Our heater-cleaning crews need a remote crawler for convection sections. It carries a cleaning head along the top row of finned tubes, so nobody has to crawl in there with a lance. The tubes are level, 150 mm over the fins, at 210 mm pitch. Other customers have 200 to 220 mm, and I don't want new parts for that. Support plates 10 mm thick stand up to 45 mm above the fins, and it has to get past them. I want at least 100 mm/s along a tube, a move to the next lane without anyone going in, and no slumping when the power is cut. The operator must see ahead, behind and underneath, and know the distance to the end walls.

The heads already exist and weigh 4 kg. They hang at the front on two 6 mm studs, 120 mm apart, with an 8 mm locking pin 33 mm behind the studs, and plug into two 12-pole M12 sockets. The crawler goes in through a 400 x 250 mm door, may be 900 mm long, and must weigh under 16 kg without head and tether so two people can hand it through. Supply is 48 V, 240 W at most, down a 9 mm tether that also carries the data. We drag the machine out by that tether if it dies, so allow for a 200 N pull. It's wet and sooty in there: IP65, up to 40 °C.

We'll build ten a year, and I'd like parts and shop time under $12,000 each. We're a small robot builder. We print in house, up to 250 mm in any direction, and buy our metalwork. There's tooling money for two small, simple tools and no more, and one technician puts the whole thing together.

# The design

**What the tube bank asks for**

With the head on, the crawler weighs 18 kg, or 177 N. If its own 14 kg balances midway between the front and rear wheels and the head hangs at x = -322, the centre of mass lies 4 x 322 / 18 = 72 mm ahead of the middle. Three cases size the machine: standing on four wheels, standing with one end lifted over a plate, and climbing out of a valley between tubes.

**1. Sit in the valleys, with the axles along the tubes**

- The body straddles one tube, with a wheel in the valley on each side. Mecanum rollers at 45° turn wheel rotation into travel along the tube when left-hand and right-hand wheels turn against each other. Turning all wheels the same way rolls the crawler sideways.
- Two belts on neighbouring tubes would also drive along them, but could not move sideways to the next lane.
- Plain omni wheels on these axles would roll sideways only, with no push along the tube.

**2. Swing the wheels on powered legs**

- Each leg turns about a lengthwise shaft from 5° to 90°, with 107 mm from pivot to axle. The track is 2 x (60 + 107 sin θ), or 139 to 334 mm, so 200 to 220 mm pitch is only a change of angle.
- A vertical slide could give the same lift, but would hold one track only.
- The deck's edge is 43 mm from the pivot and the wheel's radius is 60 mm. The leg must therefore exceed 103 mm; 107 leaves 4 mm.

**3. Add four inner levers for stepping**

- Four legs alone leave two wheels on the tubes when one end lifts. Four inner levers therefore come down on the flanks of the tube under the body. Their free 83 mm omni wheels roll sideways and let the body slide along.
- Closing the front levers to 5° raises that end while the rear wheels stay in their valleys and keep the body upright. The centre of mass is then 106 - 72 = 34 mm behind the front omni wheels.
- Worst torque, at 220 mm pitch: each front omni wheel carries 80 N and touches the tube 52.5° from its crown. That gives 80 x 0.032 + 104 x 0.102 = 13.2 N m.

**4. Hold the legs with worms**

- A 24 V, 15 W flat gearmotor gives 1.4 N m. Through a 24:1 worm at 45% efficiency this is 15.1 N m at the leg, against 13.2 needed.
- The lead angle is atan(1.5 / 18) = 4.8°, so the worm holds the leg without power. Spur or planetary gearing would need eight brakes.
- The worm pushes 15 / 0.018 = 833 N along its axis. Two thrust ball bearings take this into a milled 6061 beam, and the radial bearing and the motor's shaft take none of it.
- The stainless pivot shaft joins worm wheel and leg through hexagons set in retaining compound. The leg's encoder then sees the play left in the gearing.

**5. Drive each wheel from its own leg**

- A 32 mm planetary gearmotor gives 2.1 N m at 48 rpm. An 18:36 spur pair makes that 4.0 N m at 24 rpm, or π x 120 x 24 / 60 = 151 mm/s.
- Climbing one flank at 220 mm pitch takes 57 N x 0.06 x 0.815 = 2.8 N m.
- The motor sits beside the axle, so the 12 mm axle has its own two bearings and a free end for an encoder magnet.
- Ten split TPU rollers run on each 7075 spider. Contact passes from one roller to the next 49 tan 18° / sin 45° = 22.5 mm from the lug, so solid bronze bushes are pressed and bonded in to resist rocking.

**6. One metal deck, three printed bays**

- A 5 mm 6061 deck carries the beams, the shafts' outer blocks, the tail and the head. The bay frames carry seals and connectors, not leg loads.
- One body over all the gearing would exceed the 250 mm printers. Milled tubs would cost more at ten a year, so the body is three ASA bays, with no print over 186 mm.
- Keyholes with 6.5 mm slots, 120 mm apart, and an 8.1 mm pin hole take the head.

**7. Power, cables and sight**

- The tether is clamped on a raised tail arm, with its strength member round an M4 cross bolt. At 200 N the bolt sees 100 N on each side of the window.
- A 300 W converter on the deck makes 24 V. The two rails draw up to 9 A, or 216 W; at about 90% efficiency that is 240 W at the tether.
- Looped 12-core cables run from the end pods to the wheel drives, two from each pod. Three cameras and two lidars give the views and distances.

**Making ten a year**

- Printed ASA: frames, lids, drive covers, blocks and tail arm. Most threads are metal inserts or bonded brass bushes.
- Laser-cut: deck, legs, levers, horns, omni plates and gaskets. Bores that locate bearings are milled afterwards, and hexagons are broached.
- Milled: beams, worm caps, gear cases and spiders, with related seats cut together.
- Turned: shafts, worms, gear blanks, caps, housings and bushes. Gears are then hobbed.
- Moulded TPU: half rollers and omni rollers, 800 and 640 a year, which use the two tools.
- Bought: motors, bearings, seals, cameras, lidars, converter, computer and connectors.

**Putting it together**

1. Build the gear beams on the bench, shimming each worm to 0.02 to 0.12 mm of end play under its screwed-down cap, before the motor goes on.
2. Screw the middle beams to the deck, add the worm wheels and set the middle frame over them.
3. Fit the levers, then their shafts, clips and blocks.
4. Add the converter, the end beams and frames, and the main legs with their drives.
5. Fit boards, harness and lids, then lidars, tail and tether clamp. The mecanum wheels go on last.

Boards and leg motors come out through the lids, wheels and drive covers from outside. A leg must be unloaded before its motor comes off, since only the worm's friction then holds it. Two countersunk M3 screws of its own keep the worm cap on the beam meanwhile. With the motor's screws alone, a raised leg of 1.2 kg could push the worm out with 1.2 x 9.81 x 0.107 / 0.018 = 70 N and fall on the technician's hands. Removing a pivot shaft means lifting the bay and breaking its bonds: slow work, accepted for a joint with little play.

**Check against the brief**

- Pitch 200 to 220 mm: met, with the main legs at 22° to 28°.
- Plates 45 mm high: to be tested. If the worms reach 45% efficiency, the levers have 14% of torque in hand at their rating, less what the release and skids for a dead machine add in weight. Apart from the head, the lowest point to pass is the belly camera, 51 mm above the fins at 220 mm pitch. How deep the heads hang must be asked of the buyer. In a front step the driven rear wheels carry only 177 - 160 = 17 N, so their push must be worked out against the omni rollers' drag.
- Plates 10 mm thick: to be tested. Legs and levers change over in a 12 mm gap between drive cover and omni wheel, with 2 mm to spare. Full lift at 220 mm pitch tilts the body 4.3°, which takes 45 tan 4.3° = 3.4 mm, so a change-over at less lift must be worked out.
- Speed: met, 151 mm/s against 100, at the motors' rated speed.
- Lane change: to be tested. Torque suffices, but rolling straight out of a 210 mm valley needs a grip of tan 51.1° = 1.24. The legs must lift first and set their wheels higher on the tubes.
- Holding without power: to be tested under vibration. The wheels have no brake: on a flank, 2.8 N m could roll them back into the valley, so their drives must be shown to hold it or get brakes.
- Views and distances: to be tested. The front camera sees only 5° downwards over the nose plate, and the rear one about 8° up and down past the tail. The front one meets the fins about 1 m ahead, and must move forward if crews need them nearer. The two lidars have a clear view, but must work in soot.
- Head interface: met, with slots 120 mm apart, the pin hole 33 mm behind the seated studs and two 12-pole M12 sockets on the front lid. The pin hole is reamed to 8.1 mm after painting, since paint in a plain 8 mm hole would keep the pin out. The 4 kg may sit up to 155 mm ahead of the keyholes before a front step tips the crawler.
- Door: met, 327 x 215 mm with all legs and levers at 24°, for 400 x 250 mm. Length: met, 806 mm of 900.
- Mass: to be weighed. The estimate is 14 kg, and the release and skids must fit into the 2 kg left.
- 48 V, 240 W: not shown. 216 / 0.9 = 240 W leaves nothing for the tether's loss, so the rails' limit must drop once both losses are measured. Ethernet shares the tether.
- Dragging a dead machine out: missed where a support plate is in the way, since the locked legs cannot fold to pass it. Before release, a way must be found to free legs and levers from outside, swing them past 90° until the wheels are above the belly, and back down for the door, without losing the worms' hold in a power cut; sloping skids, less than 6 mm deeper than the belly camera so that they pass the plates in normal work, must carry the belly over, and both must be tried at 200 N. At the tail the skids must rise above the deck: on them its underside lies less than 28 mm above the fins, against 45 mm of plate.
- 200 N pull on the tail, IP65 and 40 °C: to be tested.
- Cost: not costed; quotes must be set against the $12,000. Assembly by one technician: to be tried on the first machine. Printed bays, laser-cut blanks and one motor type for all eight leg joints help to keep the cost down.

Two weak spots remain. The leg gearmotor's output bearings steady the worm's upper end, an estimated 365 N at rated torque, so its order asks for 400 N across the shaft, which the maker has yet to confirm. At the 20 N m peak it is 365 x 20 / 15 = 487 N, so the order must ask for more or the current limit must fall. The roller bushes are sized for 115 N on a wheel, while a jammed leg at its 20 N m peak gives 187 N. The current limit must keep the main legs under 115 x 0.107 = 12.3 N m when a wheel is set down, and lower still where the force passes nearer to the pivot than the leg's length; it needs testing. The model still lacks the outside release for legs and levers, and the skids.

design.py (build123d, millimetres) builds the pieces and their assembly, and ends with product, the parts list, where each made piece names the folder of its shop programs. Its other words: bodies: what moves as one, the first standing still; joins: how the copies of a body hold; joints: a tree, each at 0 in the pose drawn; couples: gears, screws, belts and cables; rolls: how it runs on the floor; cables: drawn only; order: each copy with the way it comes from, and how far; show: about six seconds of the product at work; along: threaded on before the wire is fixed; yearly: how many are made in a year; spec: the ratings, loads, sizes and flows of such a product; drives: what moves each axis; tools: tool points with their payload; tolerances: datums, sizes and fits that matter, by piece. Part 1 of 3:

FILE: design.py
"""Tube-bank cleaning crawler: eight worm-driven legs, four mecanum wheels and four omni wheels, with a bare nose for its clip-on heads."""

import math

from build123d import *


# ---------------------------------------------------------------- skeleton (x along the tubes, nose at -x; heights from the top of the deck)
MID_WALL, END_WALL = 71, 206  # the four bay walls that carry a pair of legs, from the middle
PIVOT_Y, PIVOT_Z = 60, 20
LEG_LENGTH = 107
LEG_RANGE = (5, 90)  # from hanging straight down
MAIN_ANGLE = 24
LEVER_ANGLES = {"front left": 25, "rear left": 16, "front right": 53, "rear right": 56}
WHEEL_R = 60
DECK_Z = WHEEL_R + LEG_LENGTH * math.cos(math.radians(MAIN_ANGLE)) - PIVOT_Z

# ---------------------------------------------------------------- fasteners
PITCH = {2.5: 0.45, 3: 0.5, 4: 0.7, 5: 0.8}
CLEAR = {2.5: 2.9, 3: 3.4, 4: 4.5, 5: 5.5}
PRINTED_CLEAR = 3.8  # for M3 between two large prints, which shrink unevenly
SUNK = {3: 6.8, 4: 9}  # countersinks for ISO 10642
INSERTS = {3: 5, 4: 8}  # length of the heat-set inserts
BEARINGS = {"688": (8, 16, 5, 10.6), "698": (8, 19, 6, 11.5), "6801": (12, 21, 5, 14.9), "6901": (12, 24, 6, 15.8)}  # bore, outside, width, inner ring
THRUST_BEARINGS = {"F8-16M": (8, 16, 5), "F10-18M": (10, 18, 5.5)}  # bore, outside, height
SEAL_D, SEAL_OD, SEAL_W = 12, 22, 7
SEAL_GRIP = 0.3  # a printed seat is that much under a seal's rubber case
SEAL_LEAD_D, SEAL_LEAD_ANGLE = 10.2, 30  # DIN 3760: the cone that opens a seal's lip
BUSH_FLANGE = 1
RUN = 0.04  # taken off a shaft that runs in a plain bush
HEX_PLAY = 0.08  # taken off the flats of a hexagon that is set in a broached hub; high-strength anaerobic retaining compound fills it
HEX_POCKET = 1  # the hexagon ends that far inside the worm wheel, so that spare compound stays in the hub and off the bush
GRIP, SLIP = 0.008, 0.02  # added to a shaft under a ball bearing (k5); taken off one that slides in it
FLOAT = 0.3  # end play that takes up the tolerances of a stack
SEATS = {size: outside - 0.015 for size, (_, outside, _, _) in BEARINGS.items()}  # N7
LEAD = 0.4  # lead-in chamfers
MAGNET_D, MAGNET_H = 6, 2.5  # magnetised across
MOTOR_SHAFT, MOTOR_KEY, MOTOR_KEYWAY = 6, 2, 4  # shaft, key width and keyway radius of both gearmotors

# ---------------------------------------------------------------- deck
DECK_T, DECK_HALF, DECK_CORNER = 5, 95, 8
DECK_EDGE = 0.4  # chamfer on the cut edges of both faces, and under the tapped holes
NOSE_X, STERN_X, TONGUE_X, TONGUE_HALF = -393, 262, 304, 42
SLOT_X, SLOT_Y = (2, 13), 42  # leg slots, from the bay wall
HEAD_X, HEAD_Y, KEYHOLE = -322, 60, (13, 6.5, 14)  # keyholes for the studs of a clip-on head: eye, slot, travel
HEAD_PIN_X, HEAD_PIN_D = -275, 8.1  # hole for its 8 mm locking pin, reamed after painting
BELLY_CAMERA = (-127, 0)

# ---------------------------------------------------------------- bays
WALL = 3
FOAM_T, FOAM_GAP, FOAM_W = 3, 2, 2.5  # closed-cell gaskets: free, squeezed, width
LIP, LAND = 1.1, 6  # the rim outside a gasket and the pads round the screws stop the squeeze
FRAME_WALL, FRAME_TOP, SILL = LIP + FOAM_W, 36.6, FOAM_GAP + 2
RIM_Z, RIM_TOP, LID_TOP = 41, 49, 77
END_BAY, MID_BAY = (102, 85), (2 * MID_WALL, 88)  # length, half width
BAY_CORNER = 4
RIB_INSET, RIB_W, RIB_OUT, RIB_FOOT = 12.5, 12, 4, 1.5
BOSS_IN = 2  # the screws, from the outside of the side walls
RIM_BEVEL, NOTCH_W = 7, 8
LID_SIDES = {"front": ((-65, -44), (76, 71)), "mid": ((-63, -58), (63, 58)), "rear": ((-76, -71), (76, 71))}  # each side: at the rim, at the top
HUMP_HALF, HUMP_Y, HUMP_TOP = 22, 75, 67
SEAL_BOSS_D, SEAL_BOSS_T = 30, 9
NECK_HALF, DUCT_D, DUCT_Z = 29, 20, 18  # cable duct between the bays
DUCT_FACE, DUCT_FOAM_W = (46, 24), 3  # what its gasket runs round
DUCT_SCREWS, DUCT_SCREW_GRIP = [(side * 17, 25) for side in (-1, 1)], 30
POD_T, POD_HALF, POD_TOP = 16, 36, 49  # connector pod on each end
PORT_Y, PORT_Z, PORT_D = 24, 37, 16
PORT_BUSH_WALL, PORT_BUSH_L = 1.5, 5  # threaded brass bushes, bonded into the printed walls
PORT_PITCHES = {8: 1.25, 10: 1.5, 12: 1, 16: 1.5}
PLUG_ANGLE, PLUG_X, PLUG_ARM = 28, 21, 25
CAMERA_Z, CAMERA_D, CAMERA_L, CAMERA_THREAD = 13, 20, 22, 12
HOOD_R, HOOD_L = 13.5, 18
SMALL_PORT = (21, 9, 8)  # lidar cable: y, z, thread
LAMP_LEAD, GROMMET_D = (7, 12), 5  # where the head lamp's cable enters the top of the front pod
LAMP, SMALL_LAMP = (84, 15, 5), (35, 12, 5)
SIDE_LAMP_Z, FRONT_LAMP_Z, LAMP_FRAME = 17, 62, 2
HEAD_PORTS, HEAD_PORT_Y, HEAD_PORT_Z = (-32, -6), 66, 61  # sockets for the lance head, on the front lid

# ---------------------------------------------------------------- leg gearing, from the bay wall
WORM_MODULE, WORM_TEETH, WORM_D = 1.5, 24, 18
WORM_PITCH = math.pi * WORM_MODULE
WORM_HELIX = round(math.degrees(math.atan(WORM_MODULE / WORM_D)), 1)
WORM_ROOT, WORM_TIP = WORM_D / 2 - 1.25 * WORM_MODULE, WORM_D / 2 + WORM_MODULE
WORM_GROOVE, WORM_BEVEL = 1.1, 1.8  # width at the root; the ends of the thread are trimmed
WORM_X, WORM_Y = -25.5, PIVOT_Y - (WORM_D + WORM_MODULE * WORM_TEETH) / 2
WORM_SHOULDER, WORM_BORE_L = 14, 15
WORM_WHEEL_W, WORM_WHEEL_HEX = 11.8, 10
BACKLASH = 0.12
BEAM_T, BEAM_HALF, BEAM_H = 30, 72, 34
BEAM_SLOT, BEAM_BORE, BEAM_FLOOR, BEAM_RELIEF = 14, 22, 1, 14
BEAM_STEP = BEAM_FLOOR + BEARINGS["698"][2] + FLOAT  # the thrust seat lies on this step, clear of the radial bearing
BEAM_GAP_Y, BEAM_GAP_R = 44, 3
ARCH_HALF, ARCH_H = 14, 20
BEAM_FEET = [(x, y) for x in (-11, 11) for y in (-66, 66)]
BEAM_POSTS = [(y, z) for side in (-1, 1) for y, z in ((side * 50, 8), (side * 18, 28))]
LEG_MOTOR_CASE, LEG_MOTOR_CAN, LEG_MOTOR_OFFSET = (30, 44, 18), (32, 18), -9
LEG_MOTOR_HOLES = [(x, y) for x in (-11, 11) for y in (-28, 10)]
LEG_MOTOR_PILOT, LEG_MOTOR_COLLAR, LEG_MOTOR_THREAD = 1.5, 2, 10  # the collar turns with the output; depth of the screws' threads in the beam
LEG_MOTOR_SHOULDER = (15, 2, 4)  # on the output, inside the gearbox: diameter, length, and depth behind the collar's face
LEG_MOTOR_FLOAT = 1  # between collar and worm, so that no thrust reaches the gearmotor's shaft
SHAFT_END, SHAFT_TIP, JOURNAL = -42, 24, 8
LOWER_THRUST, UPPER_THRUST = THRUST_BEARINGS.values()
THRUST_ROOM = 0.5  # round a housing washer, which centres itself on its balls
THRUST_SEAT_D, THRUST_SEAT_BORE, THRUST_SEAT_T = 21.8, 9, 1.7
THRUST_SEAT_EDGE, THRUST_SEAT_RIM = 0.8, (19, 1)  # its cone passes the worm wheel: height at the outside; diameter and height of the rim
WORM_CAP_T, WORM_CAP_SPIGOT, WORM_CAP_BORE, WORM_CAP_RECESS = 3, 2, 13, 1.6
WORM_CAP_SCREWS = [(x, -21) for x in (-6, 6)]  # its own, flush under the gearmotor
SHIM, END_PLAY = (10, 16, 0.2), 0.05  # DIN 988; its thickness is chosen at assembly, for 0.02 to 0.12 of end play
LEG_MOTOR_Z, LOWER_THRUST_Z = BEAM_H + WORM_CAP_T, BEAM_STEP + THRUST_SEAT_T
WORM_LOW = LOWER_THRUST_Z + LOWER_THRUST[2] - PIVOT_Z  # the worm's two shoulders and its top, from the mesh
WORM_HIGH = BEAM_H - END_PLAY - UPPER_THRUST[2] - SHIM[2] - PIVOT_Z
WORM_TOP = LEG_MOTOR_Z - LEG_MOTOR_COLLAR - LEG_MOTOR_FLOAT - PIVOT_Z

# ---------------------------------------------------------------- legs
LEG_X, LEG_T, HORN_T, LEG_HEX = 3, 5, 4, 13
COLLAR_D, COLLAR_T = 16, 0.8
CLIP_D, CLIP_T = 10, 1.2
LEG_OUTLINE = ((0, 15), (38, 20), (LEG_LENGTH, 23))  # distance from the pivot, half width
HORN_L = 56
HORN_BOLTS = [(-11, -48), (11, -48)]
BLOCK_X, BLOCK_T, BLOCK_HALF, BLOCK_H, BLOCK_BEVEL = 14, 17, 21, 37, 9
BLOCK_FOOT, BLOCK_FOOT_H, BLOCK_SCREW_Y, BLOCK_SEAT = 30, 13, 25.5, 8

# ---------------------------------------------------------------- wheel drive (origin on the axle, at the inner face of the leg; y up the leg)
SPUR_MODULE, PINION_TEETH, GEAR_TEETH, GEAR_W = 1, 18, 36, 9
MOTOR_Y = SPUR_MODULE * (PINION_TEETH + GEAR_TEETH) / 2
WHEEL_MOTOR_D, WHEEL_MOTOR_L, WHEEL_MOTOR_PILOT, WHEEL_MOTOR_BOLTS = 32, 56, 16, 13
CASE_T, CASE_DEPTH, CASE_HALF, CASE_TOP, CASE_CORNER = 16, 10, 21, 46, 5
CASE_ROOMS, CASE_RELIEF = (19.6, 16.6), 17  # radii round gear and pinion
CASE_BOLTS = [(side * x, y) for side in (-1, 1) for x, y in ((17.5, 16.5), (15, 42))]
CASE_BOLT_SINK = 2.5
CASE_DOWELS, DOWEL = [(-18.5, 35.5), (18.5, 35.5)], (2.5, 8)
GEAR_HUB_D, GEAR_HUB_L = 14.5, 0.5
AXLE_D, AXLE_COLLAR, AXLE_SEAT = 12, 15, 10
KEYS = {"gear": (4, 8, 2.5, 1.8), "hub": (3, 10, 1.8, 1.4)}  # DIN 6885: width, length, depth in shaft and in hub
CAP_SPIGOT, CAP_FLANGE, CAP_FLANGE_T, CAP_BOSS, CAP_END, CAP_RELIEF = 28, 42, 4, 30, 17, 19
CAP_BEARING_Z = 1
FLANGE_BOLT_R = 18
GASKET_T, GASKET_GAP = 1, 0.8  # free and squeezed; the cover's inserts stand proud as its stops
COVER_Z, COVER_END, COVER_FLANGE, COVER_WALL = -CASE_T - GASKET_GAP, -75.5, 7, 2.4
LOBE_R, LOBE_END, MOTOR_ROOM, WIRE_WAY = 19, -45, 16.8, 18.8
MOTOR_LEAD_Z, LEAD_GROOVE = -66, 12  # where the flat lead leaves the motor, and the width of its groove
COVER_SECTION = [(CASE_HALF, 22), (10, 8)]  # underside of the motor's lobe
GLAND_Z, GLAND_SEAT, GLAND_THREAD, GLAND_H = -32, 27, 10, 18
SMALL_LAMP_AT, SMALL_LAMP_LEAD = (23.3, 13, -23.5), 10
ENCODER_Z, ENCODER_BOARD, ENCODER_HOLE_X = -18.4, (26, 16), 10

# ---------------------------------------------------------------- mecanum wheel
WHEEL_Z = 45
ROLLERS, ROLLER_ANGLE, ROLLER_CIRCLE = 10, 45, 49
ROLLER_START, ROLLER_END, ROLLER_TIP_R = 2, 28, 7.8
ROLLER_VENT = 2
ROLLER_PIN, ROLLER_JOURNAL, ROLLER_BUSH = (5, 50), 16, (8, 10)
BUSH_GRIP = 0.04  # added to a roller bush in its lug; it is pressed in wet with retaining compound
BUSH_COLLAR, BUSH_NOSE = (8.6, 0.4), 7.9  # its collar stops on the lug, and its ends pass the hole freely
BARBS, BARB_PITCH, BARB_ROOT, BARB_CREST, BARB_GAP = 4, 3.5, 4.2, 4.9, 1.6  # on each end of the pin
SPIDER_T, SPIDER_FLAT, LUG_W, LUG_T, LUG_TOP, LUG_ROOT = 12, 35.5, 12, 3, 55.5, 3
LUG_CUT, LUG_CUT_RUN = 10, (-12, 9)
HUB_R, HUB_T, HUB_DISC_R, HUB_DISC_T, HUB_BORE = 36.5, 9, 27, 14, 22
HUB_BOLT_R, HUB_SEAT, HUB_SLOT_R = 31.5, 7, 19.5
HUB_CAP_T = 12

# ---------------------------------------------------------------- omni wheel
OMNI_Z, OMNI_R, OMNI_ROLLERS, OMNI_CIRCLE, OMNI_ROW = 32, 41.5, 8, 34, 8
OMNI_ROLLER_L, OMNI_PIN = 17, (3, 26)
OMNI_STAR_R, OMNI_STAR_T, OMNI_PLATE_T = 40.3, 5.5, 2
OMNI_FACE = OMNI_ROW + OMNI_PIN[0] / 2
OMNI_NOTCH, OMNI_NOTCH_FLOOR, OMNI_NOTCH_R, OMNI_GROOVE = 17.8, 26, 2, 3.1
OMNI_CORE, OMNI_BOSS, OMNI_HALF, OMNI_BORE, OMNI_RECESS, OMNI_BOLT_R = 48, 26, 14, 10, (15, 3), 19.5
HOUSING_D, HOUSING_T, HOUSING_SPIGOT, HOUSING_RELIEF, HOUSING_FLOOR, HOUSING_SEAT = 46, 9, 20, 13, 2, 6
STUB_D, STUB_SHOULDER, STUB_COLLAR = 8, 10.4, 13

# ---------------------------------------------------------------- tail and lidars
TAIL_X, TAIL_L, TAIL_HALF, TAIL_H, TAIL_T, TAIL_BEND, TAIL_BEVEL = 286, 36, 40, 57, 4, 5, 7
TAIL_FEET = [(x, y) for x in (-9, 9) for y in (-25, 25)]
TAIL_BOLTS, TAIL_BOLT_Z = (-8, 10), 39
ARM_ROOT, ARM_END, ARM_HALF, ARM_Z, ARM_TOP, ARM_CHEEK = (-15, 36, 28), 126, 24, 37, 50, (101, 56)
CLAMP_X, CLAMP_HALF, CLAMP_T, CLAMP_BOLT = (66, 124), 18, 7, (99, 12)
CLAMP_SQUEEZE = 0.6  # of the tether, when the clamp is shut
ANCHOR, ANCHOR_WINDOW = (116, 41), (12, 6)
TETHER_D = 9
LIDAR_PODS, LIDAR_Y = (-367, 249), -66
LIDAR_POD, LIDAR, LIDAR_SINK = (22, 32, 18), (19, 27, 14), 3
LIDAR_Z, LIDAR_SCREW_Y, LIDAR_SCREW_Z = 9, 9, 12

# ---------------------------------------------------------------- boards
BOARD_T, BOARD_HOLE = 1.6, 3.2
POST_H, POST_STUD = 5, 5
LEG_BOARD_HALF, LEG_BOARD_Z, LEG_BOARD_NOTCH, LEG_BOARD_CREST = 68, (4, 44), (12, 22), (38, 69)
BAY_X, BAY_BOARD, BAY_POST_H = 128, (36, 124), 25
BAY_POSTS = [(x, y) for x in (-13, 13) for y in (-57, 57)]
BRICK = (37, 58, 13)
BRICK_HOLES = [(x, y) for x in (-13, 13) for y in (-23.5, 23.5)]
MAIN_BOARD, MAIN_POST_H = (50, 108), 50
MAIN_POSTS = [(x, y) for x in (-8, 8) for y in (-49, 49)]
COMPUTER, COMPUTER_POST_H = (30, 65), 11
STATION_SOCKETS = {"leg": (55, 34), "lever bus": (-28, 12), "axle bus": (0, 52), "wheel": (20, 64), "lidar": (-25, 11)}
BAY_SOCKETS = {"inlet": (-6, -20), "load": (6, -40), "axle": (-6, 0), "trunk": (0, 36)}
MAIN_SOCKETS = {"trunk": (5.2, 14), "data": (5.2, -2), "camera": (5.2, -15), "lever": (0, 31), "lamp": (0, 41)}  # underneath; the front ones lie opposite
ENCODER_SOCKET = 4.5
HEADER_X, HEADER = -12.5, (5, 51)
COMPUTER_HOLES = [(x, y) for x in (-11.5, 11.5) for y in (-29, 29)]

UP = (Align.CENTER, Align.CENTER, Align.MIN)
DOWN = (Align.CENTER, Align.CENTER, Align.MAX)


def polar(r, angle):
    return (r * math.cos(math.radians(angle)), r * math.sin(math.radians(angle)))


def ring(r, count, start=0):
    return [polar(r, start + 360 * k / count) for k in range(count)]


def bay_screws(bay, middle=False):
    length, half = bay
    return [(x, side * (half - BOSS_IN)) for x in (RIB_INSET - length / 2, length / 2 - RIB_INSET, *[0] * middle) for side in (-1, 1)]


STATIONS = [(way, wall) for wall in (MID_WALL, END_WALL) for way in (-1, 1)]
END_BAY_X = END_WALL - END_BAY[0] / 2
BLOCK_SCREW_X = BLOCK_X + BLOCK_T / 2
DECK_SUNK = {
    4: [(way * (wall + WORM_X + x), y) for way, wall in STATIONS for x, y in BEAM_FEET],
    3: [
        *bay_screws(MID_BAY),
        *[(way * END_BAY_X + x, y) for way in (-1, 1) for x, y in bay_screws(END_BAY)],
        *[(x, LIDAR_Y + side * LIDAR_SCREW_Y) for x in LIDAR_PODS for side in (-1, 1)],
        *[(BAY_X + x, y) for x, y in BRICK_HOLES],
    ],
}
DECK_TAPPED = {
    3: [
        *[(way * (wall + BLOCK_SCREW_X), side * PIVOT_Y + k * BLOCK_SCREW_Y) for way, wall in STATIONS for side in (-1, 1) for k in (-1, 1)],
        *[(way * BAY_X + x, y) for way in (-1, 1) for x, y in BAY_POSTS],
        *MAIN_POSTS,
    ],
    4: [(TAIL_X + x, y) for x, y in TAIL_FEET],
    CAMERA_THREAD: [BELLY_CAMERA],
}


# ================================================================ shared outlines
def belt(circles):
    """The outline drawn taut round circles (x, y, r) that are listed counter-clockwise."""
    tangents = []
    for (x0, y0, r0), (x1, y1, r1) in zip(circles, circles[1:] + circles[:1]):
        normal = math.degrees(math.atan2(y1 - y0, x1 - x0) - math.acos((r0 - r1) / math.hypot(x1 - x0, y1 - y0)))
        tangents.append((Vector(x0, y0) + polar(r0, normal), Vector(x1, y1) + polar(r1, normal), normal))
    with BuildSketch() as outline:
        with BuildLine():
            for (start, end, normal), (onward, _, turned), (x, y, r) in zip(tangents, tangents[1:] + tangents[:1], circles[1:] + circles[:1]):
                Line(start, end)
                ThreePointArc(end, Vector(x, y) + polar(r, normal + (turned - normal) % 360 / 2), onward)
        make_face()
    return outline.sketch


def turned(points):
    """A half section (r, z), ready to be revolved about z."""
    with BuildSketch(Plane.XZ) as section:
        with BuildLine():
            Polyline(*points, close=True)
        make_face()
    return section.sketch


def drawn(plane, points):
    with BuildSketch(plane) as outline:
        with BuildLine():
            Polyline(*points, close=True)
        make_face()
    return outline.sketch


def mirrored(points):
    """The right half of an outline, completed about its upright axis."""
    return [*points, *[(-x, y) for x, y in reversed(points) if x]]


def gear_outline(module, teeth):
    """20 degree involute teeth, the first on +x."""
    pitch = module * teeth / 2
    base, tip, root = pitch * math.cos(math.radians(20)), pitch + module, pitch - 1.25 * module
    involute = lambda r: math.sqrt(r * r - base * base) / base - math.acos(base / r)
    half = lambda r: math.degrees((math.pi * module / 2 - BACKLASH) / (2 * pitch) + involute(pitch) - involute(r))
    low = max(base, root + 0.25 * module)
    radii = (low, (low + tip) / 2, tip)
    foot = half(low) + math.degrees(0.1 * module / root)
    with BuildSketch() as outline:
        with BuildLine():
            for k in range(teeth):
                at = 360 * k / teeth
                for side in (-1, 1):
                    Line(polar(root, at + side * foot), polar(low, at + side * half(low)))
                    ThreePointArc(*[polar(r, at + side * half(r)) for r in radii])
                ThreePointArc(polar(tip, at - half(tip)), polar(tip, at), polar(tip, at + half(tip)))
                ThreePointArc(polar(root, at + foot), polar(root, at + 180 / teeth), polar(root, at + 360 / teeth - foot))
        make_face()
    return outline.sketch


def keyed_bore(d, width, to):
    with BuildSketch() as bore:
        Circle(d / 2)
        Rectangle(to, width, align=(Align.MIN, Align.CENTER))
    return bore.sketch


def tapped(d, thread):
    """Cutter for a blind tapped hole under z = 0: the thread, the core hole beyond it and the drill's point."""
    core, depth = (d - PITCH[d]) / 2, thread + 3 * PITCH[d]
    with BuildPart() as hole:
        revolve(turned([(0, 0), (d / 2, 0), (d / 2, -thread), (core, -thread), (core, -depth), (0, -depth - 0.6 * core)]), Axis.Z)
    return hole.part


def led_in(d, depth, through=False):
    """Cutter for a bore under z = 0, with a lead-in at its mouth, or at both."""
    r = d / 2
    end = [(r, LEAD - depth), (r + LEAD, -depth)] if through else [(r, -depth)]
    with BuildPart() as bore:
        revolve(turned([(0, 0), (r + LEAD, 0), (r, -LEAD), *end, (0, -depth)]), Axis.Z)
    return bore.part


def port(d, depth):
    """Cutter under z = 0 for a threaded bush, with room for its adhesive, and the way on through the wall."""
    with BuildPart() as way:
        add(led_in(d + 2 * PORT_BUSH_WALL + 0.2, PORT_BUSH_L))
        Cylinder(d / 2 + 0.6, depth, align=DOWN)
    return way.part


def bevelled_box(length, half, corner):
    x = length / 2
    return mirrored([(x - corner, -half), (x, corner - half), (x, half - corner), (x - corner, half)])


# ================================================================ deck
def deck_outline():
    with BuildSketch() as outline:
        with Locations((NOSE_X, 0)):
            RectangleRounded(STERN_X - NOSE_X, 2 * DECK_HALF, DECK_CORNER, align=(Align.MIN, Align.CENTER))
        with Locations((TONGUE_X, 0)):
            RectangleRounded(2 * TAIL_L, 2 * TONGUE_HALF, DECK_CORNER / 2, align=(Align.MAX, Align.CENTER))
        fillet([v for v in outline.vertices() if abs(v.X - STERN_X) + abs(abs(v.Y) - TONGUE_HALF) < 0.01], DECK_CORNER / 2)
        with Locations(*[(way * (wall + sum(SLOT_X) / 2), side * DECK_HALF) for way, wall in STATIONS for side in (-1, 1)]):
            RectangleRounded(SLOT_X[1] - SLOT_X[0], 2 * (DECK_HALF - SLOT_Y), 2, mode=Mode.SUBTRACT)
        eye, slot, travel = KEYHOLE
        with Locations((HEAD_X, -HEAD_Y), (HEAD_X, HEAD_Y)):
            Circle(eye / 2, mode=Mode.SUBTRACT)
            with Locations((travel / 2, 0)):
                SlotCenterToCenter(travel, slot, mode=Mode.SUBTRACT)
        with Locations((HEAD_PIN_X, 0)):
            Circle(HEAD_PIN_D / 2, mode=Mode.SUBTRACT)
    return outline.sketch


def make_deck():
    with BuildPart() as deck:
        extrude(deck_outline(), amount=-DECK_T)
        chamfer(deck.faces().filter_by(Axis.Z).edges(), DECK_EDGE)
        for d, spots in DECK_TAPPED.items():
            with Locations(*[Location((x, y, -DECK_T), (180, 0, 0)) for x, y in spots]):
                CounterSinkHole(d / 2, d / 2 + DECK_EDGE, DECK_T, 90)
        for d, spots in DECK_SUNK.items():
            with Locations(*[Location((x, y, -DECK_T), (180, 0, 0)) for x, y in spots]):
                CounterSinkHole(CLEAR[d] / 2, SUNK[d] / 2, DECK_T, 90)
    return deck.part


# ================================================================ bays
def bay_plan(bay, inset, middle):
    """What lies inside a line that far from the outside of a bay's wall; the line passes inboard of each screw."""
    length, half = bay
    grown = inset - LIP
    with BuildSketch() as plan:
        Polygon(*bevelled_box(length - 2 * inset, half - inset, BAY_CORNER - (2 - math.sqrt(2)) * inset), align=None)
        with Locations(*[(x, y + math.copysign(LAND / 2, y)) for x, y in bay_screws(bay, middle)]):
            RectangleRounded(LAND + 2 * grown, 2 * (LAND + grown), 1.5 + grown, mode=Mode.SUBTRACT)
    return plan.sketch


def bay_gasket_outline(bay, middle=False):
    with BuildSketch() as outline:
        add(bay_plan(bay, LIP, middle))
        add(bay_plan(bay, FRAME_WALL, middle), mode=Mode.SUBTRACT)
    return outline.sketch


def duct_gasket_outline():
    with BuildSketch() as outline:
        for grown, mode in ((DUCT_FOAM_W, Mode.ADD), (0, Mode.SUBTRACT)):
            RectangleRounded(DUCT_FACE[0] + 2 * grown, DUCT_FACE[1] + 2 * grown, 3 + grown, mode=mode)
    return outline.sketch


def foam_gasket(outline):
    with BuildPart() as gasket:
        extrude(outline, amount=FOAM_T, dir=(0, 0, 1))
    return gasket.part


def make_end_gasket():
    return foam_gasket(bay_gasket_outline(END_BAY))


def make_mid_gasket():
    return foam_gasket(bay_gasket_outline(MID_BAY, middle=True))


def make_duct_gasket():
    return foam_gasket(duct_gasket_outline())


def bay_frame(bay, ends, middle=False):
    """Ribbed wall of a bay, with a gasket's groove below, its rebate above, inserts beside both, and a pair of seal seats at each of the given ends."""
    length, half = bay
    with BuildPart() as frame:
        for wall, height in ((FRAME_WALL, FRAME_TOP), (FRAME_WALL + LIP, SILL)):
            with BuildSketch():
                Polygon(*bevelled_box(length, half, BAY_CORNER), align=None)
                add(bay_plan(bay, wall, middle), mode=Mode.SUBTRACT)
            extrude(amount=height)
        for x, y in bay_screws(bay, middle):
            side = math.copysign(1, y)
            low = 0 if x else SIDE_LAMP_Z + LAMP[1] / 2 + 1
            rib = [(half - 1, low), (half + RIB_FOOT, low), (half + RIB_OUT, FRAME_TOP), (half - 1, FRAME_TOP)]
            extrude(drawn(Plane.YZ.offset(x), [(side * u, z) for u, z in rib]), amount=RIB_W / 2, both=True)
        for way in ends:
            with Locations(*[Location((way * length / 2, side * PIVOT_Y, PIVOT_Z), (0, way * 90, 0)) for side in (-1, 1)]):
                Cylinder(SEAL_BOSS_D / 2, SEAL_BOSS_T, align=DOWN)
                Hole(SEAL_D / 2 + 2, SEAL_BOSS_T)
                add(led_in(SEAL_OD - SEAL_GRIP, SEAL_W + 0.3), mode=Mode.SUBTRACT)
        extrude(bay_gasket_outline(bay, middle), amount=FOAM_GAP, dir=(0, 0, 1), mode=Mode.SUBTRACT)
        extrude(Pos(0, 0, FRAME_TOP) * bay_plan(bay, LIP, middle), amount=FOAM_GAP, dir=(0, 0, -1), mode=Mode.SUBTRACT)
        with Locations(*[(x, y, FRAME_TOP) for x, y in bay_screws(bay, middle)], *[Location((x, y, 0), (180, 0, 0)) for x, y in bay_screws(bay)]):
            Hole(2, FOAM_GAP + INSERTS[3] + 2)
    return frame.part


def make_mid_frame():
    length, half = MID_BAY
    with BuildPart() as frame:
        add(bay_frame(MID_BAY, (-1, 1), middle=True))
        for side in (-1, 1):
            with Locations(Location((0, side * half, SIDE_LAMP_Z), (-side * 90, 0, 0))):
                Box(LAMP[0] + 2 * LAMP_FRAME, LAMP[1] + 2 * LAMP_FRAME, RIB_OUT + 1, align=UP)
                with Locations((0, 0, LAMP_FRAME)):
                    Box(LAMP[0] + 0.6, LAMP[1] + 0.6, LAMP[2], align=UP, mode=Mode.SUBTRACT)
                    Hole(2, LAMP_FRAME + LAND + FRAME_WALL)
            with Locations(*[Location((side * length / 2, y, z), (0, side * 90, 0)) for y, z in DUCT_SCREWS]):
                Cylinder(4.5, SEAL_BOSS_T, align=DOWN)
                Hole(2, INSERTS[3] + 2)
        with Locations(Location((0, 0, DUCT_Z), (0, 90, 0))):
            Cylinder(DUCT_D / 2, length, mode=Mode.SUBTRACT)
    return frame.part


def end_frame(lidar_side):
    """The connector pod and camera hood face +x, the duct to the middle bay -x."""
    x = END_BAY[0] / 2
    neck = END_WALL - END_BAY[0] - MID_WALL
    flare = POD_HALF - NECK_HALF
    with BuildPart() as frame:
        add(bay_frame(END_BAY, (1,)))
        with Locations((-x, 0, 0)):
            Box(neck, 2 * NECK_HALF, FRAME_TOP, align=(Align.MAX, Align.CENTER, Align.MIN))
        with Locations(Location((-x - neck, 0, DUCT_Z), (0, -90, 0))):
            Hole(DUCT_D / 2, neck + FRAME_WALL)
        extrude(Plane.YZ.offset(-x - neck) * Pos(0, DUCT_Z) * duct_gasket_outline(), amount=FOAM_GAP, dir=(1, 0, 0), mode=Mode.SUBTRACT)
        with Locations(*[Location((FRAME_WALL - x, y, z), (0, 90, 0)) for y, z in DUCT_SCREWS]):
            CounterBoreHole(PRINTED_CLEAR / 2, 3.3, neck + FRAME_WALL - DUCT_SCREW_GRIP, neck + FRAME_WALL)
        pod = [(NECK_HALF, 0), (NECK_HALF, 16), (POD_HALF, 16 + flare), (POD_HALF, POD_TOP - WALL), (POD_HALF - WALL, POD_TOP)]
        extrude(drawn(Plane.YZ.offset(x), mirrored(pod)), amount=POD_T, dir=(1, 0, 0))
        with Locations((x, 0, FRAME_TOP)):  # room for the lid
            Box(1, 2 * POD_HALF, POD_TOP, align=UP, mode=Mode.SUBTRACT)
        with BuildSketch(Plane.YZ.offset(x + POD_T)):
            for r, mode in ((HOOD_R, Mode.ADD), (CAMERA_D / 2 + 1, Mode.SUBTRACT)):
                with Locations((0, CAMERA_Z - HOOD_R)):
                    SlotCenterToCenter(2 * HOOD_R, 2 * r, rotation=90, mode=mode)
            Rectangle(POD_HALF, POD_TOP, align=(Align.CENTER, Align.MAX), mode=Mode.SUBTRACT)
        extrude(amount=HOOD_L)
        room = [(NECK_HALF - WALL, SILL), (NECK_HALF - WALL, 18), (POD_HALF - WALL, 18 + flare)]  # wiring room behind the ports
        extrude(drawn(Plane.YZ.offset(x - FRAME_WALL), mirrored([*room, (POD_HALF - WALL, FRAME_TOP - SILL)])), amount=FRAME_WALL + WALL, dir=(1, 0, 0), mode=Mode.SUBTRACT)
        extrude(drawn(Plane.YZ.offset(x + WALL), mirrored([*room, (POD_HALF - WALL, POD_TOP - 4)])), amount=POD_T - 3 * WALL, dir=(1, 0, 0), mode=Mode.SUBTRACT)
        for y, z, d in pod_ports(lidar_side):
            with Locations(Location((x + POD_T, y, z), (0, 90, 0))):
                add(port(d, 2 * WALL), mode=Mode.SUBTRACT)
        if lidar_side > 0:
            with Locations((x + LAMP_LEAD[0], -LAMP_LEAD[1], POD_TOP)):
                Hole(GROMMET_D / 2, 5)
    return frame.part


def pod_ports(lidar_side):
    """y, z and thread of each port."""
    return [*[(y, PORT_Z, PORT_D) for y in (-PORT_Y, 0, PORT_Y)], (0, CAMERA_Z, CAMERA_THREAD), (lidar_side * SMALL_PORT[0], *SMALL_PORT[1:])]


def port_bush_profile(d):
    r = d / 2 + PORT_BUSH_WALL
    return [(r - LEAD, -PORT_BUSH_L), (r, LEAD - PORT_BUSH_L), (r, 0)]


def port_bush(d):
    with BuildPart() as bush:
        revolve(turned([(d / 2, -PORT_BUSH_L), *port_bush_profile(d), (d / 2, 0)]), Axis.Z)
    return bush.part


def make_port_bush_m8():
    return port_bush(SMALL_PORT[2])


def make_port_bush_m10():
    return port_bush(GLAND_THREAD)


def make_port_bush_m12():
    return port_bush(CAMERA_THREAD)


def make_port_bush_m16():
    return port_bush(PORT_D)


def make_front_frame():
    return end_frame(1)


def make_rear_frame():
    return end_frame(-1)


def bay_lid(bay, sides, middle=False):
    """A bevelled rim, notched for its screws, under a raised top."""
    length, half = bay
    (left_foot, left_top), (right_foot, right_top) = sides

    def top(inset, z0, z1):
        return [(left_foot + inset, z0), (right_foot - inset, z0), (right_top - inset, z1), (left_top + inset, z1)]

    rim = half + RIB_OUT
    with BuildPart() as lid:
        extrude(drawn(Plane.YZ, mirrored([(rim, FRAME_TOP), (rim, RIM_Z), (rim - RIM_BEVEL, RIM_TOP)])), amount=length / 2, both=True)
        extrude(drawn(Plane.XY, bevelled_box(length, rim, BAY_CORNER + RIB_OUT)), amount=LID_TOP, dir=(0, 0, 1), mode=Mode.INTERSECT)
        extrude(drawn(Plane.YZ, top(0, RIM_TOP, LID_TOP)), amount=length / 2, both=True)
        chamfer(lid.faces().sort_by(Axis.Z)[-1].edges(), 1.2)
        with BuildPart(mode=Mode.SUBTRACT):
            extrude(drawn(Plane.YZ, mirrored([(half - FRAME_WALL, FRAME_TOP), (half - FRAME_WALL, RIM_Z + 1), (half - RIM_BEVEL, RIM_TOP - WALL)])), amount=length / 2, both=True)
            extrude(drawn(Plane.YZ, top(WALL, RIM_TOP - WALL, LID_TOP - WALL)), amount=length / 2, both=True)
            extrude(drawn(Plane.XY, bevelled_box(length - 2 * FRAME_WALL, half - FRAME_WALL, BAY_CORNER - 2)), amount=LID_TOP, dir=(0, 0, 1), mode=Mode.INTERSECT)
            with Locations(*[(x, y, FRAME_TOP) for x, y in bay_screws(bay, middle)]):
                Box(LAND + 2 * FOAM_W + 1, LAND + 2 * FOAM_W + 1, RIM_TOP - FRAME_TOP, align=UP, mode=Mode.SUBTRACT)
        for x, y in bay_screws(bay, middle):
            with Locations((x, y + math.copysign(NOTCH_W / 2, y), RIM_Z)):
                Box(NOTCH_W, 2 * NOTCH_W - 1, RIM_TOP - RIM_Z, align=UP, mode=Mode.SUBTRACT)
            with Locations((x, y, RIM_Z)):
                Hole(PRINTED_CLEAR / 2, RIM_Z - FRAME_TOP)
    return lid.part


def make_rear_lid():
    return bay_lid(END_BAY, LID_SIDES["rear"])


def make_mid_lid():
    with BuildPart() as lid:
        add(bay_lid(MID_BAY, LID_SIDES["mid"], middle=True))
        foot, top = LID_SIDES["mid"][1]
        inside = lambda z: foot + (top - foot) * (z - RIM_TOP) / (LID_TOP - RIM_TOP) - 1
        for side in (-1, 1):
            hump = [(inside(RIM_TOP), RIM_TOP), (HUMP_Y, RIM_TOP), (inside(HUMP_TOP), HUMP_TOP)]
            extrude(drawn(Plane.YZ, [(side * y, z) for y, z in hump]), amount=HUMP_HALF, both=True)
    return lid.part


def make_front_lid():
    """With the head lamp on +x, and the sockets for the lance head in its narrow side."""
    with BuildPart() as lid:
        add(bay_lid(END_BAY, LID_SIDES["front"]))
        with Locations(Location(Plane((END_BAY[0] / 2, 0, FRONT_LAMP_Z), x_dir=(0, 1, 0), z_dir=(1, 0, 0)))):
            Box(LAMP[0] + 2 * LAMP_FRAME, LAMP[1] + 2 * LAMP_FRAME, 2, align=UP)
            Box(LAMP[0] + 0.6, LAMP[1] + 0.6, LAMP[2], align=UP, mode=Mode.SUBTRACT)
        foot, top = LID_SIDES["front"][0]
        crest = HEAD_PORT_Z + PORT_D / 2 + PORT_BUSH_WALL + 2.5
        boss = [(-HEAD_PORT_Y, RIM_TOP), (-HEAD_PORT_Y, crest), (foot + (top - foot) * (crest - RIM_TOP) / (LID_TOP - RIM_TOP) + 1, crest), (foot + 1, RIM_TOP)]
        extrude(drawn(Plane.YZ.offset(sum(HEAD_PORTS) / 2), boss), amount=HEAD_PORTS[1] - HEAD_PORTS[0], both=True)
        with Locations(*[Location((x, -HEAD_PORT_Y, HEAD_PORT_Z), (90, 0, 0)) for x in HEAD_PORTS]):
            add(port(PORT_D, HEAD_PORT_Y + top + WALL), mode=Mode.SUBTRACT)
    return lid.part


# ================================================================ leg gearing
def make_gear_beam():
    """Carries the worms, worm wheels and gearmotors of a pair of legs; the harness runs through its arch."""
    with BuildPart() as beam:
        with BuildSketch():
            RectangleRounded(BEAM_T, 2 * BEAM_HALF, 1)
        extrude(amount=BEAM_H)
        Box(BEAM_T, 2 * ARCH_HALF, ARCH_H, align=UP, mode=Mode.SUBTRACT)
        for side in (-1, 1):
            with Locations((0, side * BEAM_HALF, BEAM_STEP)):
                Box(BEAM_SLOT, 2 * (BEAM_HALF - WORM_Y), BEAM_H, align=UP, mode=Mode.SUBTRACT)
            with BuildSketch():
                with Locations((0, side * BEAM_HALF)):
                    RectangleRounded(BEAM_SLOT, 2 * (BEAM_HALF - BEAM_GAP_Y), BEAM_GAP_R)
            extrude(amount=BEAM_STEP, mode=Mode.SUBTRACT)
            for d, top, floor in ((BEAM_BORE, BEAM_H, BEAM_STEP), (SEATS["698"], BEAM_STEP, BEAM_FLOOR)):
                with Locations((0, side * WORM_Y, top)):
                    add(led_in(d, top - floor), mode=Mode.SUBTRACT)
            with Locations((0, side * WORM_Y, BEAM_FLOOR)):
                Hole(BEAM_RELIEF / 2, BEAM_FLOOR)
            with Locations(*[(x, side * (WORM_Y + y), BEAM_H) for x, y in LEG_MOTOR_HOLES + WORM_CAP_SCREWS]):
                add(tapped(3, LEG_MOTOR_THREAD), mode=Mode.SUBTRACT)
            with Locations(Location((0, side * PIVOT_Y, PIVOT_Z), (0, 90, 0))):
                Cylinder(SEAL_D / 2 + 1, BEAM_T, align=UP, mode=Mode.SUBTRACT)
                Cylinder(JOURNAL / 2 + 1, BEAM_T, align=DOWN, mode=Mode.SUBTRACT)
        with Locations(*[Location((x, y, 0), (180, 0, 0)) for x, y in BEAM_FEET]):
            add(tapped(4, 8), mode=Mode.SUBTRACT)
        with Locations(*[Location((-BEAM_T / 2, y, z), (0, -90, 0)) for y, z in BEAM_POSTS]):
            add(tapped(3, 7), mode=Mode.SUBTRACT)
    return beam.part


def worm_profile():
    """(r, z) from the journal up to the hub, with a shoulder for a thrust bearing at each end of the thread; the mesh is at z = 0."""
    foot, journal, hub, shoulder = BEAM_FLOOR - PIVOT_Z, (BEARINGS["698"][0] - SLIP) / 2, (UPPER_THRUST[0] - SLIP) / 2, WORM_SHOULDER / 2
    return [
        (journal - LEAD, foot), (journal, foot + LEAD), (journal, WORM_LOW), (shoulder, WORM_LOW), (WORM_TIP, WORM_LOW + WORM_BEVEL),
        (WORM_TIP, WORM_HIGH - WORM_BEVEL), (shoulder, WORM_HIGH), (hub, WORM_HIGH), (hub, WORM_TOP - LEAD), (hub - LEAD, WORM_TOP),
    ]


def make_worm():
    """Single start, right hand; its lead angle under 5 degrees locks the leg without power."""
    profile = worm_profile()
    mouth = WORM_TIP + 0.3
    wide = WORM_GROOVE / 2 + (mouth - WORM_ROOT) * math.tan(math.radians(20))
    groove = drawn(Plane.XZ, [(WORM_ROOT, -WORM_GROOVE / 2), (mouth, -wide), (mouth, wide), (WORM_ROOT, WORM_GROOVE / 2)])
    one_turn = Solid.sweep(groove.face(), Wire([Edge.make_helix(WORM_PITCH, WORM_PITCH, WORM_D / 2)]), is_frenet=True)
    with BuildPart() as worm:
        revolve(turned([(0, profile[0][1]), *profile, (0, WORM_TOP)]), Axis.Z)
        for k in range(-3, 3):
            with Locations(Location((0, 0, k * WORM_PITCH), (0, 0, 90))):
                add(one_turn, mode=Mode.SUBTRACT)
        with Locations((0, 0, WORM_TOP)):
            add(led_in(MOTOR_SHAFT, WORM_BORE_L), mode=Mode.SUBTRACT)
        extrude(Pos(0, 0, WORM_TOP) * keyed_bore(MOTOR_SHAFT, MOTOR_KEY, MOTOR_KEYWAY), amount=4 - WORM_BORE_L, mode=Mode.SUBTRACT)
    return worm.part

def thrust_seat_profile():
    """Outside from the foot up, and inside from the rim down."""
    r, recess, rim, top = THRUST_SEAT_D / 2, LOWER_THRUST[1] / 2 + THRUST_ROOM, THRUST_SEAT_RIM[0] / 2, THRUST_SEAT_T + THRUST_SEAT_RIM[1]
    outside = [(r, 0), (r, THRUST_SEAT_EDGE), (rim, top)]
    inside = [(recess + LEAD, top), (recess, top - LEAD), (recess, THRUST_SEAT_T), (THRUST_SEAT_BORE / 2, THRUST_SEAT_T), (THRUST_SEAT_BORE / 2, 0)]
    return outside, inside


def make_thrust_seat():
    """Leads the worm's downward thrust past the radial bearing, into the step of the beam."""
    outside, inside = thrust_seat_profile()
    with BuildPart() as seat:
        revolve(turned(outside + inside), Axis.Z)
    return seat.part


def leg_motor_outline():
    with BuildSketch() as outline:
        with Locations((0, LEG_MOTOR_OFFSET)):
            RectangleRounded(*LEG_MOTOR_CASE[:2], 3)
    return outline.sketch


def make_worm_cap():
    """Held on the beam by two screws of its own, and clamped by the gearmotor's: it takes the worm's upward thrust, and centres the gearmotor on the beam's bore."""
    with BuildPart() as cap:
        extrude(leg_motor_outline(), amount=WORM_CAP_T)
        Cylinder((BEAM_BORE - SLIP) / 2, WORM_CAP_SPIGOT, align=DOWN)
        chamfer(cap.faces().sort_by(Axis.Z)[0].edges(), LEAD)
        with Locations(Location((0, 0, -WORM_CAP_SPIGOT), (180, 0, 0))):
            add(led_in(UPPER_THRUST[1] + 2 * THRUST_ROOM, WORM_CAP_SPIGOT), mode=Mode.SUBTRACT)
        with Locations((0, 0, WORM_CAP_T)):
            add(led_in(BEAM_BORE, WORM_CAP_RECESS), mode=Mode.SUBTRACT)
            Hole(WORM_CAP_BORE / 2)
            with Locations(*LEG_MOTOR_HOLES):
                Hole(CLEAR[3] / 2)
            with Locations(*WORM_CAP_SCREWS):
                CounterSinkHole(CLEAR[3] / 2, SUNK[3] / 2, WORM_CAP_T, 90)
    return cap.part


def make_worm_wheel():
    # helical teeth without a throat
    twist = math.degrees(WORM_WHEEL_W * math.tan(math.radians(WORM_HELIX)) / (WORM_MODULE * WORM_TEETH / 2))
    underside = Location((0, 0, -WORM_WHEEL_W / 2), (0, 0, -twist / 2)) * gear_outline(WORM_MODULE, WORM_TEETH).face()
    with BuildPart() as wheel:
        add(Solid.extrude_linear_with_rotation(underside, (0, 0, 0), (0, 0, WORM_WHEEL_W), twist))
        with BuildSketch():
            RegularPolygon(WORM_WHEEL_HEX / 2, 6, major_radius=False)
        extrude(amount=WORM_WHEEL_W, both=True, mode=Mode.SUBTRACT)
    return wheel.part


def pivot_shaft_profile():
    """(r, z) as turned, z from the bay wall."""
    journal, seal, small, large = (JOURNAL - RUN) / 2, (SEAL_D - RUN) / 2, 0.57 * WORM_WHEEL_HEX, 0.57 * LEG_HEX
    (_, wheel0, wheel1), (_, _, collar) = pivot_shaft_hexagons()
    return [
        (journal - LEAD, SHAFT_END), (journal, SHAFT_END + LEAD), (journal, wheel0), (small - LEAD, wheel0), (small, wheel0 + LEAD), (small, wheel1), (seal, wheel1),
        (seal, LEG_X), (large - LEAD, LEG_X), (large, LEG_X + LEAD), (large, collar), (COLLAR_D / 2, collar), (COLLAR_D / 2, collar + COLLAR_T),
        (journal, collar + COLLAR_T), (journal, SHAFT_TIP - LEAD), (journal - LEAD, SHAFT_TIP),
    ]


def pivot_shaft_neck():
    """(r, z) of the V behind the small hexagon, which leads the seal's lip and the bush on to their land."""
    foot, top, end = SEAL_LEAD_D / 2, SEAL_D / 2, WORM_X + WORM_WHEEL_W / 2
    run = (top - foot) / math.tan(math.radians(SEAL_LEAD_ANGLE))
    return [(top, end - run), (foot, end), (top, end + run)]


def pivot_shaft_hexagons():
    """Across flats, from, to."""
    return [(WORM_WHEEL_HEX - HEX_PLAY, WORM_X - WORM_WHEEL_W / 2 + HEX_POCKET, WORM_X + WORM_WHEEL_W / 2), (LEG_HEX - HEX_PLAY, LEG_X, LEG_X + LEG_T + HORN_T)]


def make_pivot_shaft():
    with BuildPart() as shaft:
        revolve(turned([(0, SHAFT_END), *pivot_shaft_profile(), (0, SHAFT_TIP)]), Axis.Z)
        revolve(turned(pivot_shaft_neck()), Axis.Z, mode=Mode.SUBTRACT)
        for flats, z0, z1 in pivot_shaft_hexagons():
            with BuildSketch(Plane.XY.offset(z0)):
                Circle(COLLAR_D)
                RegularPolygon(flats / 2, 6, major_radius=False, mode=Mode.SUBTRACT)
            extrude(amount=z1 - z0, mode=Mode.SUBTRACT)
        with BuildSketch(Plane.XY.offset(LEG_X)):  # groove for DIN 6799
            Circle(COLLAR_D)
            Circle(CLIP_D / 2, mode=Mode.SUBTRACT)
        extrude(amount=-CLIP_T - 0.1, mode=Mode.SUBTRACT)
        with Locations(Location((0, 0, SHAFT_END), (180, 0, 0))):
            Hole(MAGNET_D / 2 + 0.05, MAGNET_H)
    return shaft.part


def make_pivot_block():
    """Outer bearing of a leg's shaft; x runs along the shaft."""
    section = [(BLOCK_FOOT, 0), (BLOCK_FOOT, BLOCK_FOOT_H), (BLOCK_HALF, BLOCK_FOOT_H), (BLOCK_HALF, BLOCK_H - BLOCK_BEVEL), (BLOCK_HALF - BLOCK_BEVEL, BLOCK_H)]
    with BuildPart() as block:
        extrude(drawn(Plane.YZ, mirrored(section)), amount=BLOCK_T, dir=(1, 0, 0))
        with Locations(Location((0, 0, PIVOT_Z), (0, -90, 0))):
            add(led_in(JOURNAL + 2, BLOCK_T - 4), mode=Mode.SUBTRACT)
        with Locations(*[(BLOCK_T / 2, side * BLOCK_SCREW_Y, BLOCK_FOOT_H) for side in (-1, 1)]):
            CounterBoreHole(CLEAR[3] / 2, 3.1, BLOCK_FOOT_H - BLOCK_SEAT, BLOCK_FOOT_H)
    return block.part


# ================================================================ legs (origin on the pivot, the axle at -y)
def leg_outline():
    (_, top), (knee, waist), (end, foot) = LEG_OUTLINE
    return belt([(0, 0, top), (0, -knee, waist), (0, -end, foot), (0, -knee, waist)])


def horn_outline():
    (_, top), (knee, waist), _ = LEG_OUTLINE
    return belt([(0, 0, top), (0, -knee, waist), (2.5 - waist, 3 - HORN_L, 3), (waist - 2.5, 3 - HORN_L, 3), (0, -knee, waist)])


def leg_blank(outline, thickness):
    with BuildPart() as leg:
        extrude(outline, amount=thickness, dir=(0, 0, 1))
        with BuildSketch():
            RegularPolygon(LEG_HEX / 2, 6, major_radius=False)
            with Locations(*HORN_BOLTS):
                Circle(CLEAR[4] / 2)
        extrude(amount=thickness, mode=Mode.SUBTRACT)
    return leg.part


def make_leg_horn():
    return leg_blank(horn_outline(), HORN_T)


def make_main_leg():
    with BuildPart() as leg:
        add(leg_blank(leg_outline(), LEG_T))
        with Locations((0, -LEG_LENGTH, LEG_T)):
            add(led_in(CAP_SPIGOT, LEG_T), mode=Mode.SUBTRACT)
            with Locations(*CASE_DOWELS):
                Hole(DOWEL[0] / 2 + 0.01)
            with Locations(*ring(FLANGE_BOLT_R, 3, 90)):
                Hole(1.5)
            with Locations(*CASE_BOLTS):
                CounterBoreHole(CLEAR[3] / 2, 3, CASE_BOLT_SINK)
    return leg.part


def make_inner_lever():
    with BuildPart() as lever:
        add(leg_blank(leg_outline(), LEG_T))
        with Locations((0, -LEG_LENGTH, LEG_T)):
            add(led_in(HOUSING_SPIGOT, LEG_T), mode=Mode.SUBTRACT)
            with Locations(*ring(FLANGE_BOLT_R, 6, 90)):
                Hole(1.5)
    return lever.part


# ================================================================ wheel drive
def case_outline():
    x, y = CASE_HALF - CASE_CORNER, CASE_TOP - CASE_CORNER
    return belt([(0, 0, LEG_OUTLINE[-1][1]), (x, y, CASE_CORNER), (-x, y, CASE_CORNER)])


def two_rooms(lower, upper):
    with BuildSketch() as rooms:
        Circle(lower)
        with Locations((0, MOTOR_Y)):
            Circle(upper)
    return rooms.sketch


def motor_bolts():
    return [(x, MOTOR_Y + y) for x, y in ring(WHEEL_MOTOR_BOLTS, 4, 45)]


def make_gear_case():
    with BuildPart() as case:
        extrude(case_outline(), amount=CASE_T, dir=(0, 0, -1))
        extrude(two_rooms(*CASE_ROOMS), amount=-CASE_DEPTH, mode=Mode.SUBTRACT)
        with Locations(*CASE_BOLTS):
            Hole(CLEAR[3] / 2)
        with Locations(*CASE_DOWELS):
            Hole(DOWEL[0] / 2 - 0.01)
        with Locations((0, 0, -CASE_DEPTH)):
            add(led_in(SEATS["6801"], BEARINGS["6801"][2]), mode=Mode.SUBTRACT)
            Hole(CASE_RELIEF / 2, CASE_T)
            with Locations((0, MOTOR_Y)):
                Hole(WHEEL_MOTOR_PILOT / 2)
            with Locations(*motor_bolts()):
                CounterSinkHole(CLEAR[3] / 2, SUNK[3] / 2, CASE_T, 90)
        with Locations(Location((0, MOTOR_Y, -CASE_T), (180, 0, 0))):
            add(led_in(WHEEL_MOTOR_PILOT, 1), mode=Mode.SUBTRACT)
    return case.part


def drive_gasket_outline():
    with BuildSketch() as outline:
        add(case_outline())
        add(two_rooms(LOBE_R - COVER_WALL, MOTOR_ROOM), mode=Mode.SUBTRACT)
        with Locations(*CASE_BOLTS):
            Circle(2, mode=Mode.SUBTRACT)
    return outline.sketch


def make_drive_gasket():
    with BuildPart() as gasket:
        extrude(drive_gasket_outline(), amount=GASKET_T, dir=(0, 0, 1))
    return gasket.part


def gland_seat(side):
    """On the outer top corner of the drive cover; z points along the cable."""
    way = Vector(side, 1).normalized()
    return Location(Plane(Vector(0, MOTOR_Y, GLAND_Z) + way * GLAND_SEAT, x_dir=(0, 0, 1), z_dir=way))


def small_lamp_seat(side):
    x, y, z = SMALL_LAMP_AT
    return Location(Plane((side * x, y, z), x_dir=(0, 0, 1), z_dir=(side, 0, 0)))


def cover_room():
    # round the gearmotor and the encoder board, which rests on two ledges
    ledge, floor = ENCODER_Z - BOARD_T, LOBE_END + COVER_WALL
    with BuildPart() as room:
        with BuildSketch(Plane.XY.offset(COVER_Z)) as plan:
            add(two_rooms(LOBE_R - COVER_WALL, MOTOR_ROOM))
            fillet([v for v in plan.vertices() if abs(v.Y - MOTOR_Y / 2) < 1], 2)
        extrude(amount=floor - COVER_Z)
        with BuildSketch(Plane.XY.offset(ledge)) as ledges:
            Rectangle(2 * CASE_HALF, 16)
            Circle(LOBE_R - COVER_WALL - 0.4, mode=Mode.SUBTRACT)
            with GridLocations(2 * ENCODER_HOLE_X + 10, 0, 2, 1):
                SlotCenterToCenter(10, 5)
            fillet([v for v in ledges.vertices() if abs(v.Y) < 3 and abs(v.X) > ENCODER_HOLE_X + 1], 1.5)
        extrude(amount=floor - ledge, mode=Mode.SUBTRACT)
        with Locations((0, MOTOR_Y, floor)):
            Cylinder(MOTOR_ROOM - 0.2, floor - COVER_END - COVER_WALL, align=DOWN)
        with BuildSketch(Plane.XY.offset(GLAND_Z)):  # wire way, from the gland round the motor
            with Locations((0, MOTOR_Y)):
                Circle(WIRE_WAY)
            Rectangle(CASE_HALF, CASE_TOP - CASE_CORNER - 2, align=(Align.MIN, Align.MIN), mode=Mode.INTERSECT)
        extrude(amount=GLAND_THREAD / 2 - 1, both=True)
        with BuildSketch(Plane.XY.offset(COVER_Z)):  # groove for the motor's lead, open at the mouth so that the cover slides over it
            with Locations((0, MOTOR_Y)):
                Circle(WIRE_WAY)
                Rectangle(CASE_HALF, LEAD_GROOVE, align=(Align.MIN, Align.CENTER), mode=Mode.INTERSECT)
        extrude(amount=COVER_END + COVER_WALL - COVER_Z)
    return room.part


def make_drive_cover_a():
    """A faceted lobe over the gearmotor and a round one over the axle's encoder; gland and lamp face outward."""
    (x0, y0), (x1, y1) = COVER_SECTION
    with BuildPart() as cover:
        extrude(drawn(Plane.XY.offset(COVER_Z), mirrored([(x1, y1), (x0, y0), (CASE_HALF, CASE_TOP - 2), (CASE_HALF - 2, CASE_TOP)])), amount=COVER_Z - COVER_END, dir=(0, 0, -1))
        chamfer(cover.faces().sort_by(Axis.Z)[0].edges(), 1.5)
        extrude(Pos(0, 0, COVER_Z) * belt([(0, 0, LOBE_R), (x0 - 2, y0 + 2, 2), (2 - x0, y0 + 2, 2)]), amount=COVER_Z - LOBE_END, dir=(0, 0, -1))
        extrude(Pos(0, 0, COVER_Z) * case_outline(), amount=COVER_FLANGE, dir=(0, 0, -1))
        with Locations(gland_seat(1)):
            Cylinder(GLAND_THREAD / 2 + PORT_BUSH_WALL + 2, 9, align=DOWN)
        pad = COVER_Z - SMALL_LAMP_AT[2] + SMALL_LAMP[0] / 2
        with Locations(small_lamp_seat(1) * Pos((pad - SMALL_LAMP[0]) / 2, 0)):
            Box(pad, SMALL_LAMP[1], 6, align=DOWN)
        add(cover_room(), mode=Mode.SUBTRACT)
        with Locations(*[(x, y, COVER_Z) for x, y in CASE_BOLTS]):
            Hole(2, INSERTS[3] + 1.6)
        with Locations(*[(k * ENCODER_HOLE_X, 0, ENCODER_Z - BOARD_T) for k in (-1, 1)]):
            Hole(0.85, 7)
        with Locations(gland_seat(1)):
            add(port(GLAND_THREAD, GLAND_SEAT - MOTOR_ROOM + 2), mode=Mode.SUBTRACT)
        with Locations(small_lamp_seat(1) * Pos(-SMALL_LAMP_LEAD, 0)):
            Hole(1.5, SMALL_LAMP_AT[0] - ENCODER_HOLE_X + 2)
    return cover.part


def make_drive_cover_b():
    return mirror(make_drive_cover_a(), Plane.YZ)


def make_pinion():
    with BuildPart() as pinion:
        extrude(gear_outline(SPUR_MODULE, PINION_TEETH), amount=GEAR_W, dir=(0, 0, 1))
        extrude(keyed_bore(MOTOR_SHAFT, MOTOR_KEY, MOTOR_KEYWAY), amount=GEAR_W, mode=Mode.SUBTRACT)
        with Locations(Location((0, 0, 0), (180, 0, 0))):
            add(led_in(MOTOR_SHAFT, GEAR_W), mode=Mode.SUBTRACT)
    return pinion.part


def make_axle_gear():
    width, _, _, deep = KEYS["gear"]
    with BuildPart() as gear:
        extrude(gear_outline(SPUR_MODULE, GEAR_TEETH), amount=GEAR_W, dir=(0, 0, 1))
        Cylinder(GEAR_HUB_D / 2, GEAR_HUB_L, align=DOWN)
        extrude(keyed_bore(AXLE_D, width, AXLE_D / 2 + deep), amount=GEAR_W, both=True, mode=Mode.SUBTRACT)
        with Locations((0, 0, GEAR_W)):
            add(led_in(AXLE_D, GEAR_W), mode=Mode.SUBTRACT)
    return gear.part


GEAR_Z = GEAR_HUB_L - CASE_DEPTH
AXLE_START, AXLE_END = -CASE_DEPTH - BEARINGS["6801"][2], WHEEL_Z + SPIDER_T / 2 - 0.2
KEY_SEATS = {"gear": (AXLE_D, GEAR_Z + GEAR_W / 2 - 0.2), "hub": (AXLE_SEAT, WHEEL_Z)}


def axle_profile():
    r, seat, collar, shoulder = (AXLE_D + GRIP) / 2, (AXLE_SEAT - 0.02) / 2, AXLE_COLLAR / 2, WHEEL_Z - SPIDER_T / 2
    return [
        (r - LEAD, AXLE_START), (r, AXLE_START + LEAD), (r, GEAR_Z + GEAR_W + FLOAT), (collar, GEAR_Z + GEAR_W + FLOAT), (collar, CAP_BEARING_Z), (r, CAP_BEARING_Z),
        (r, shoulder - 1), (r - 0.3, shoulder), (seat, shoulder), (seat, AXLE_END - LEAD), (seat - LEAD, AXLE_END),
    ]
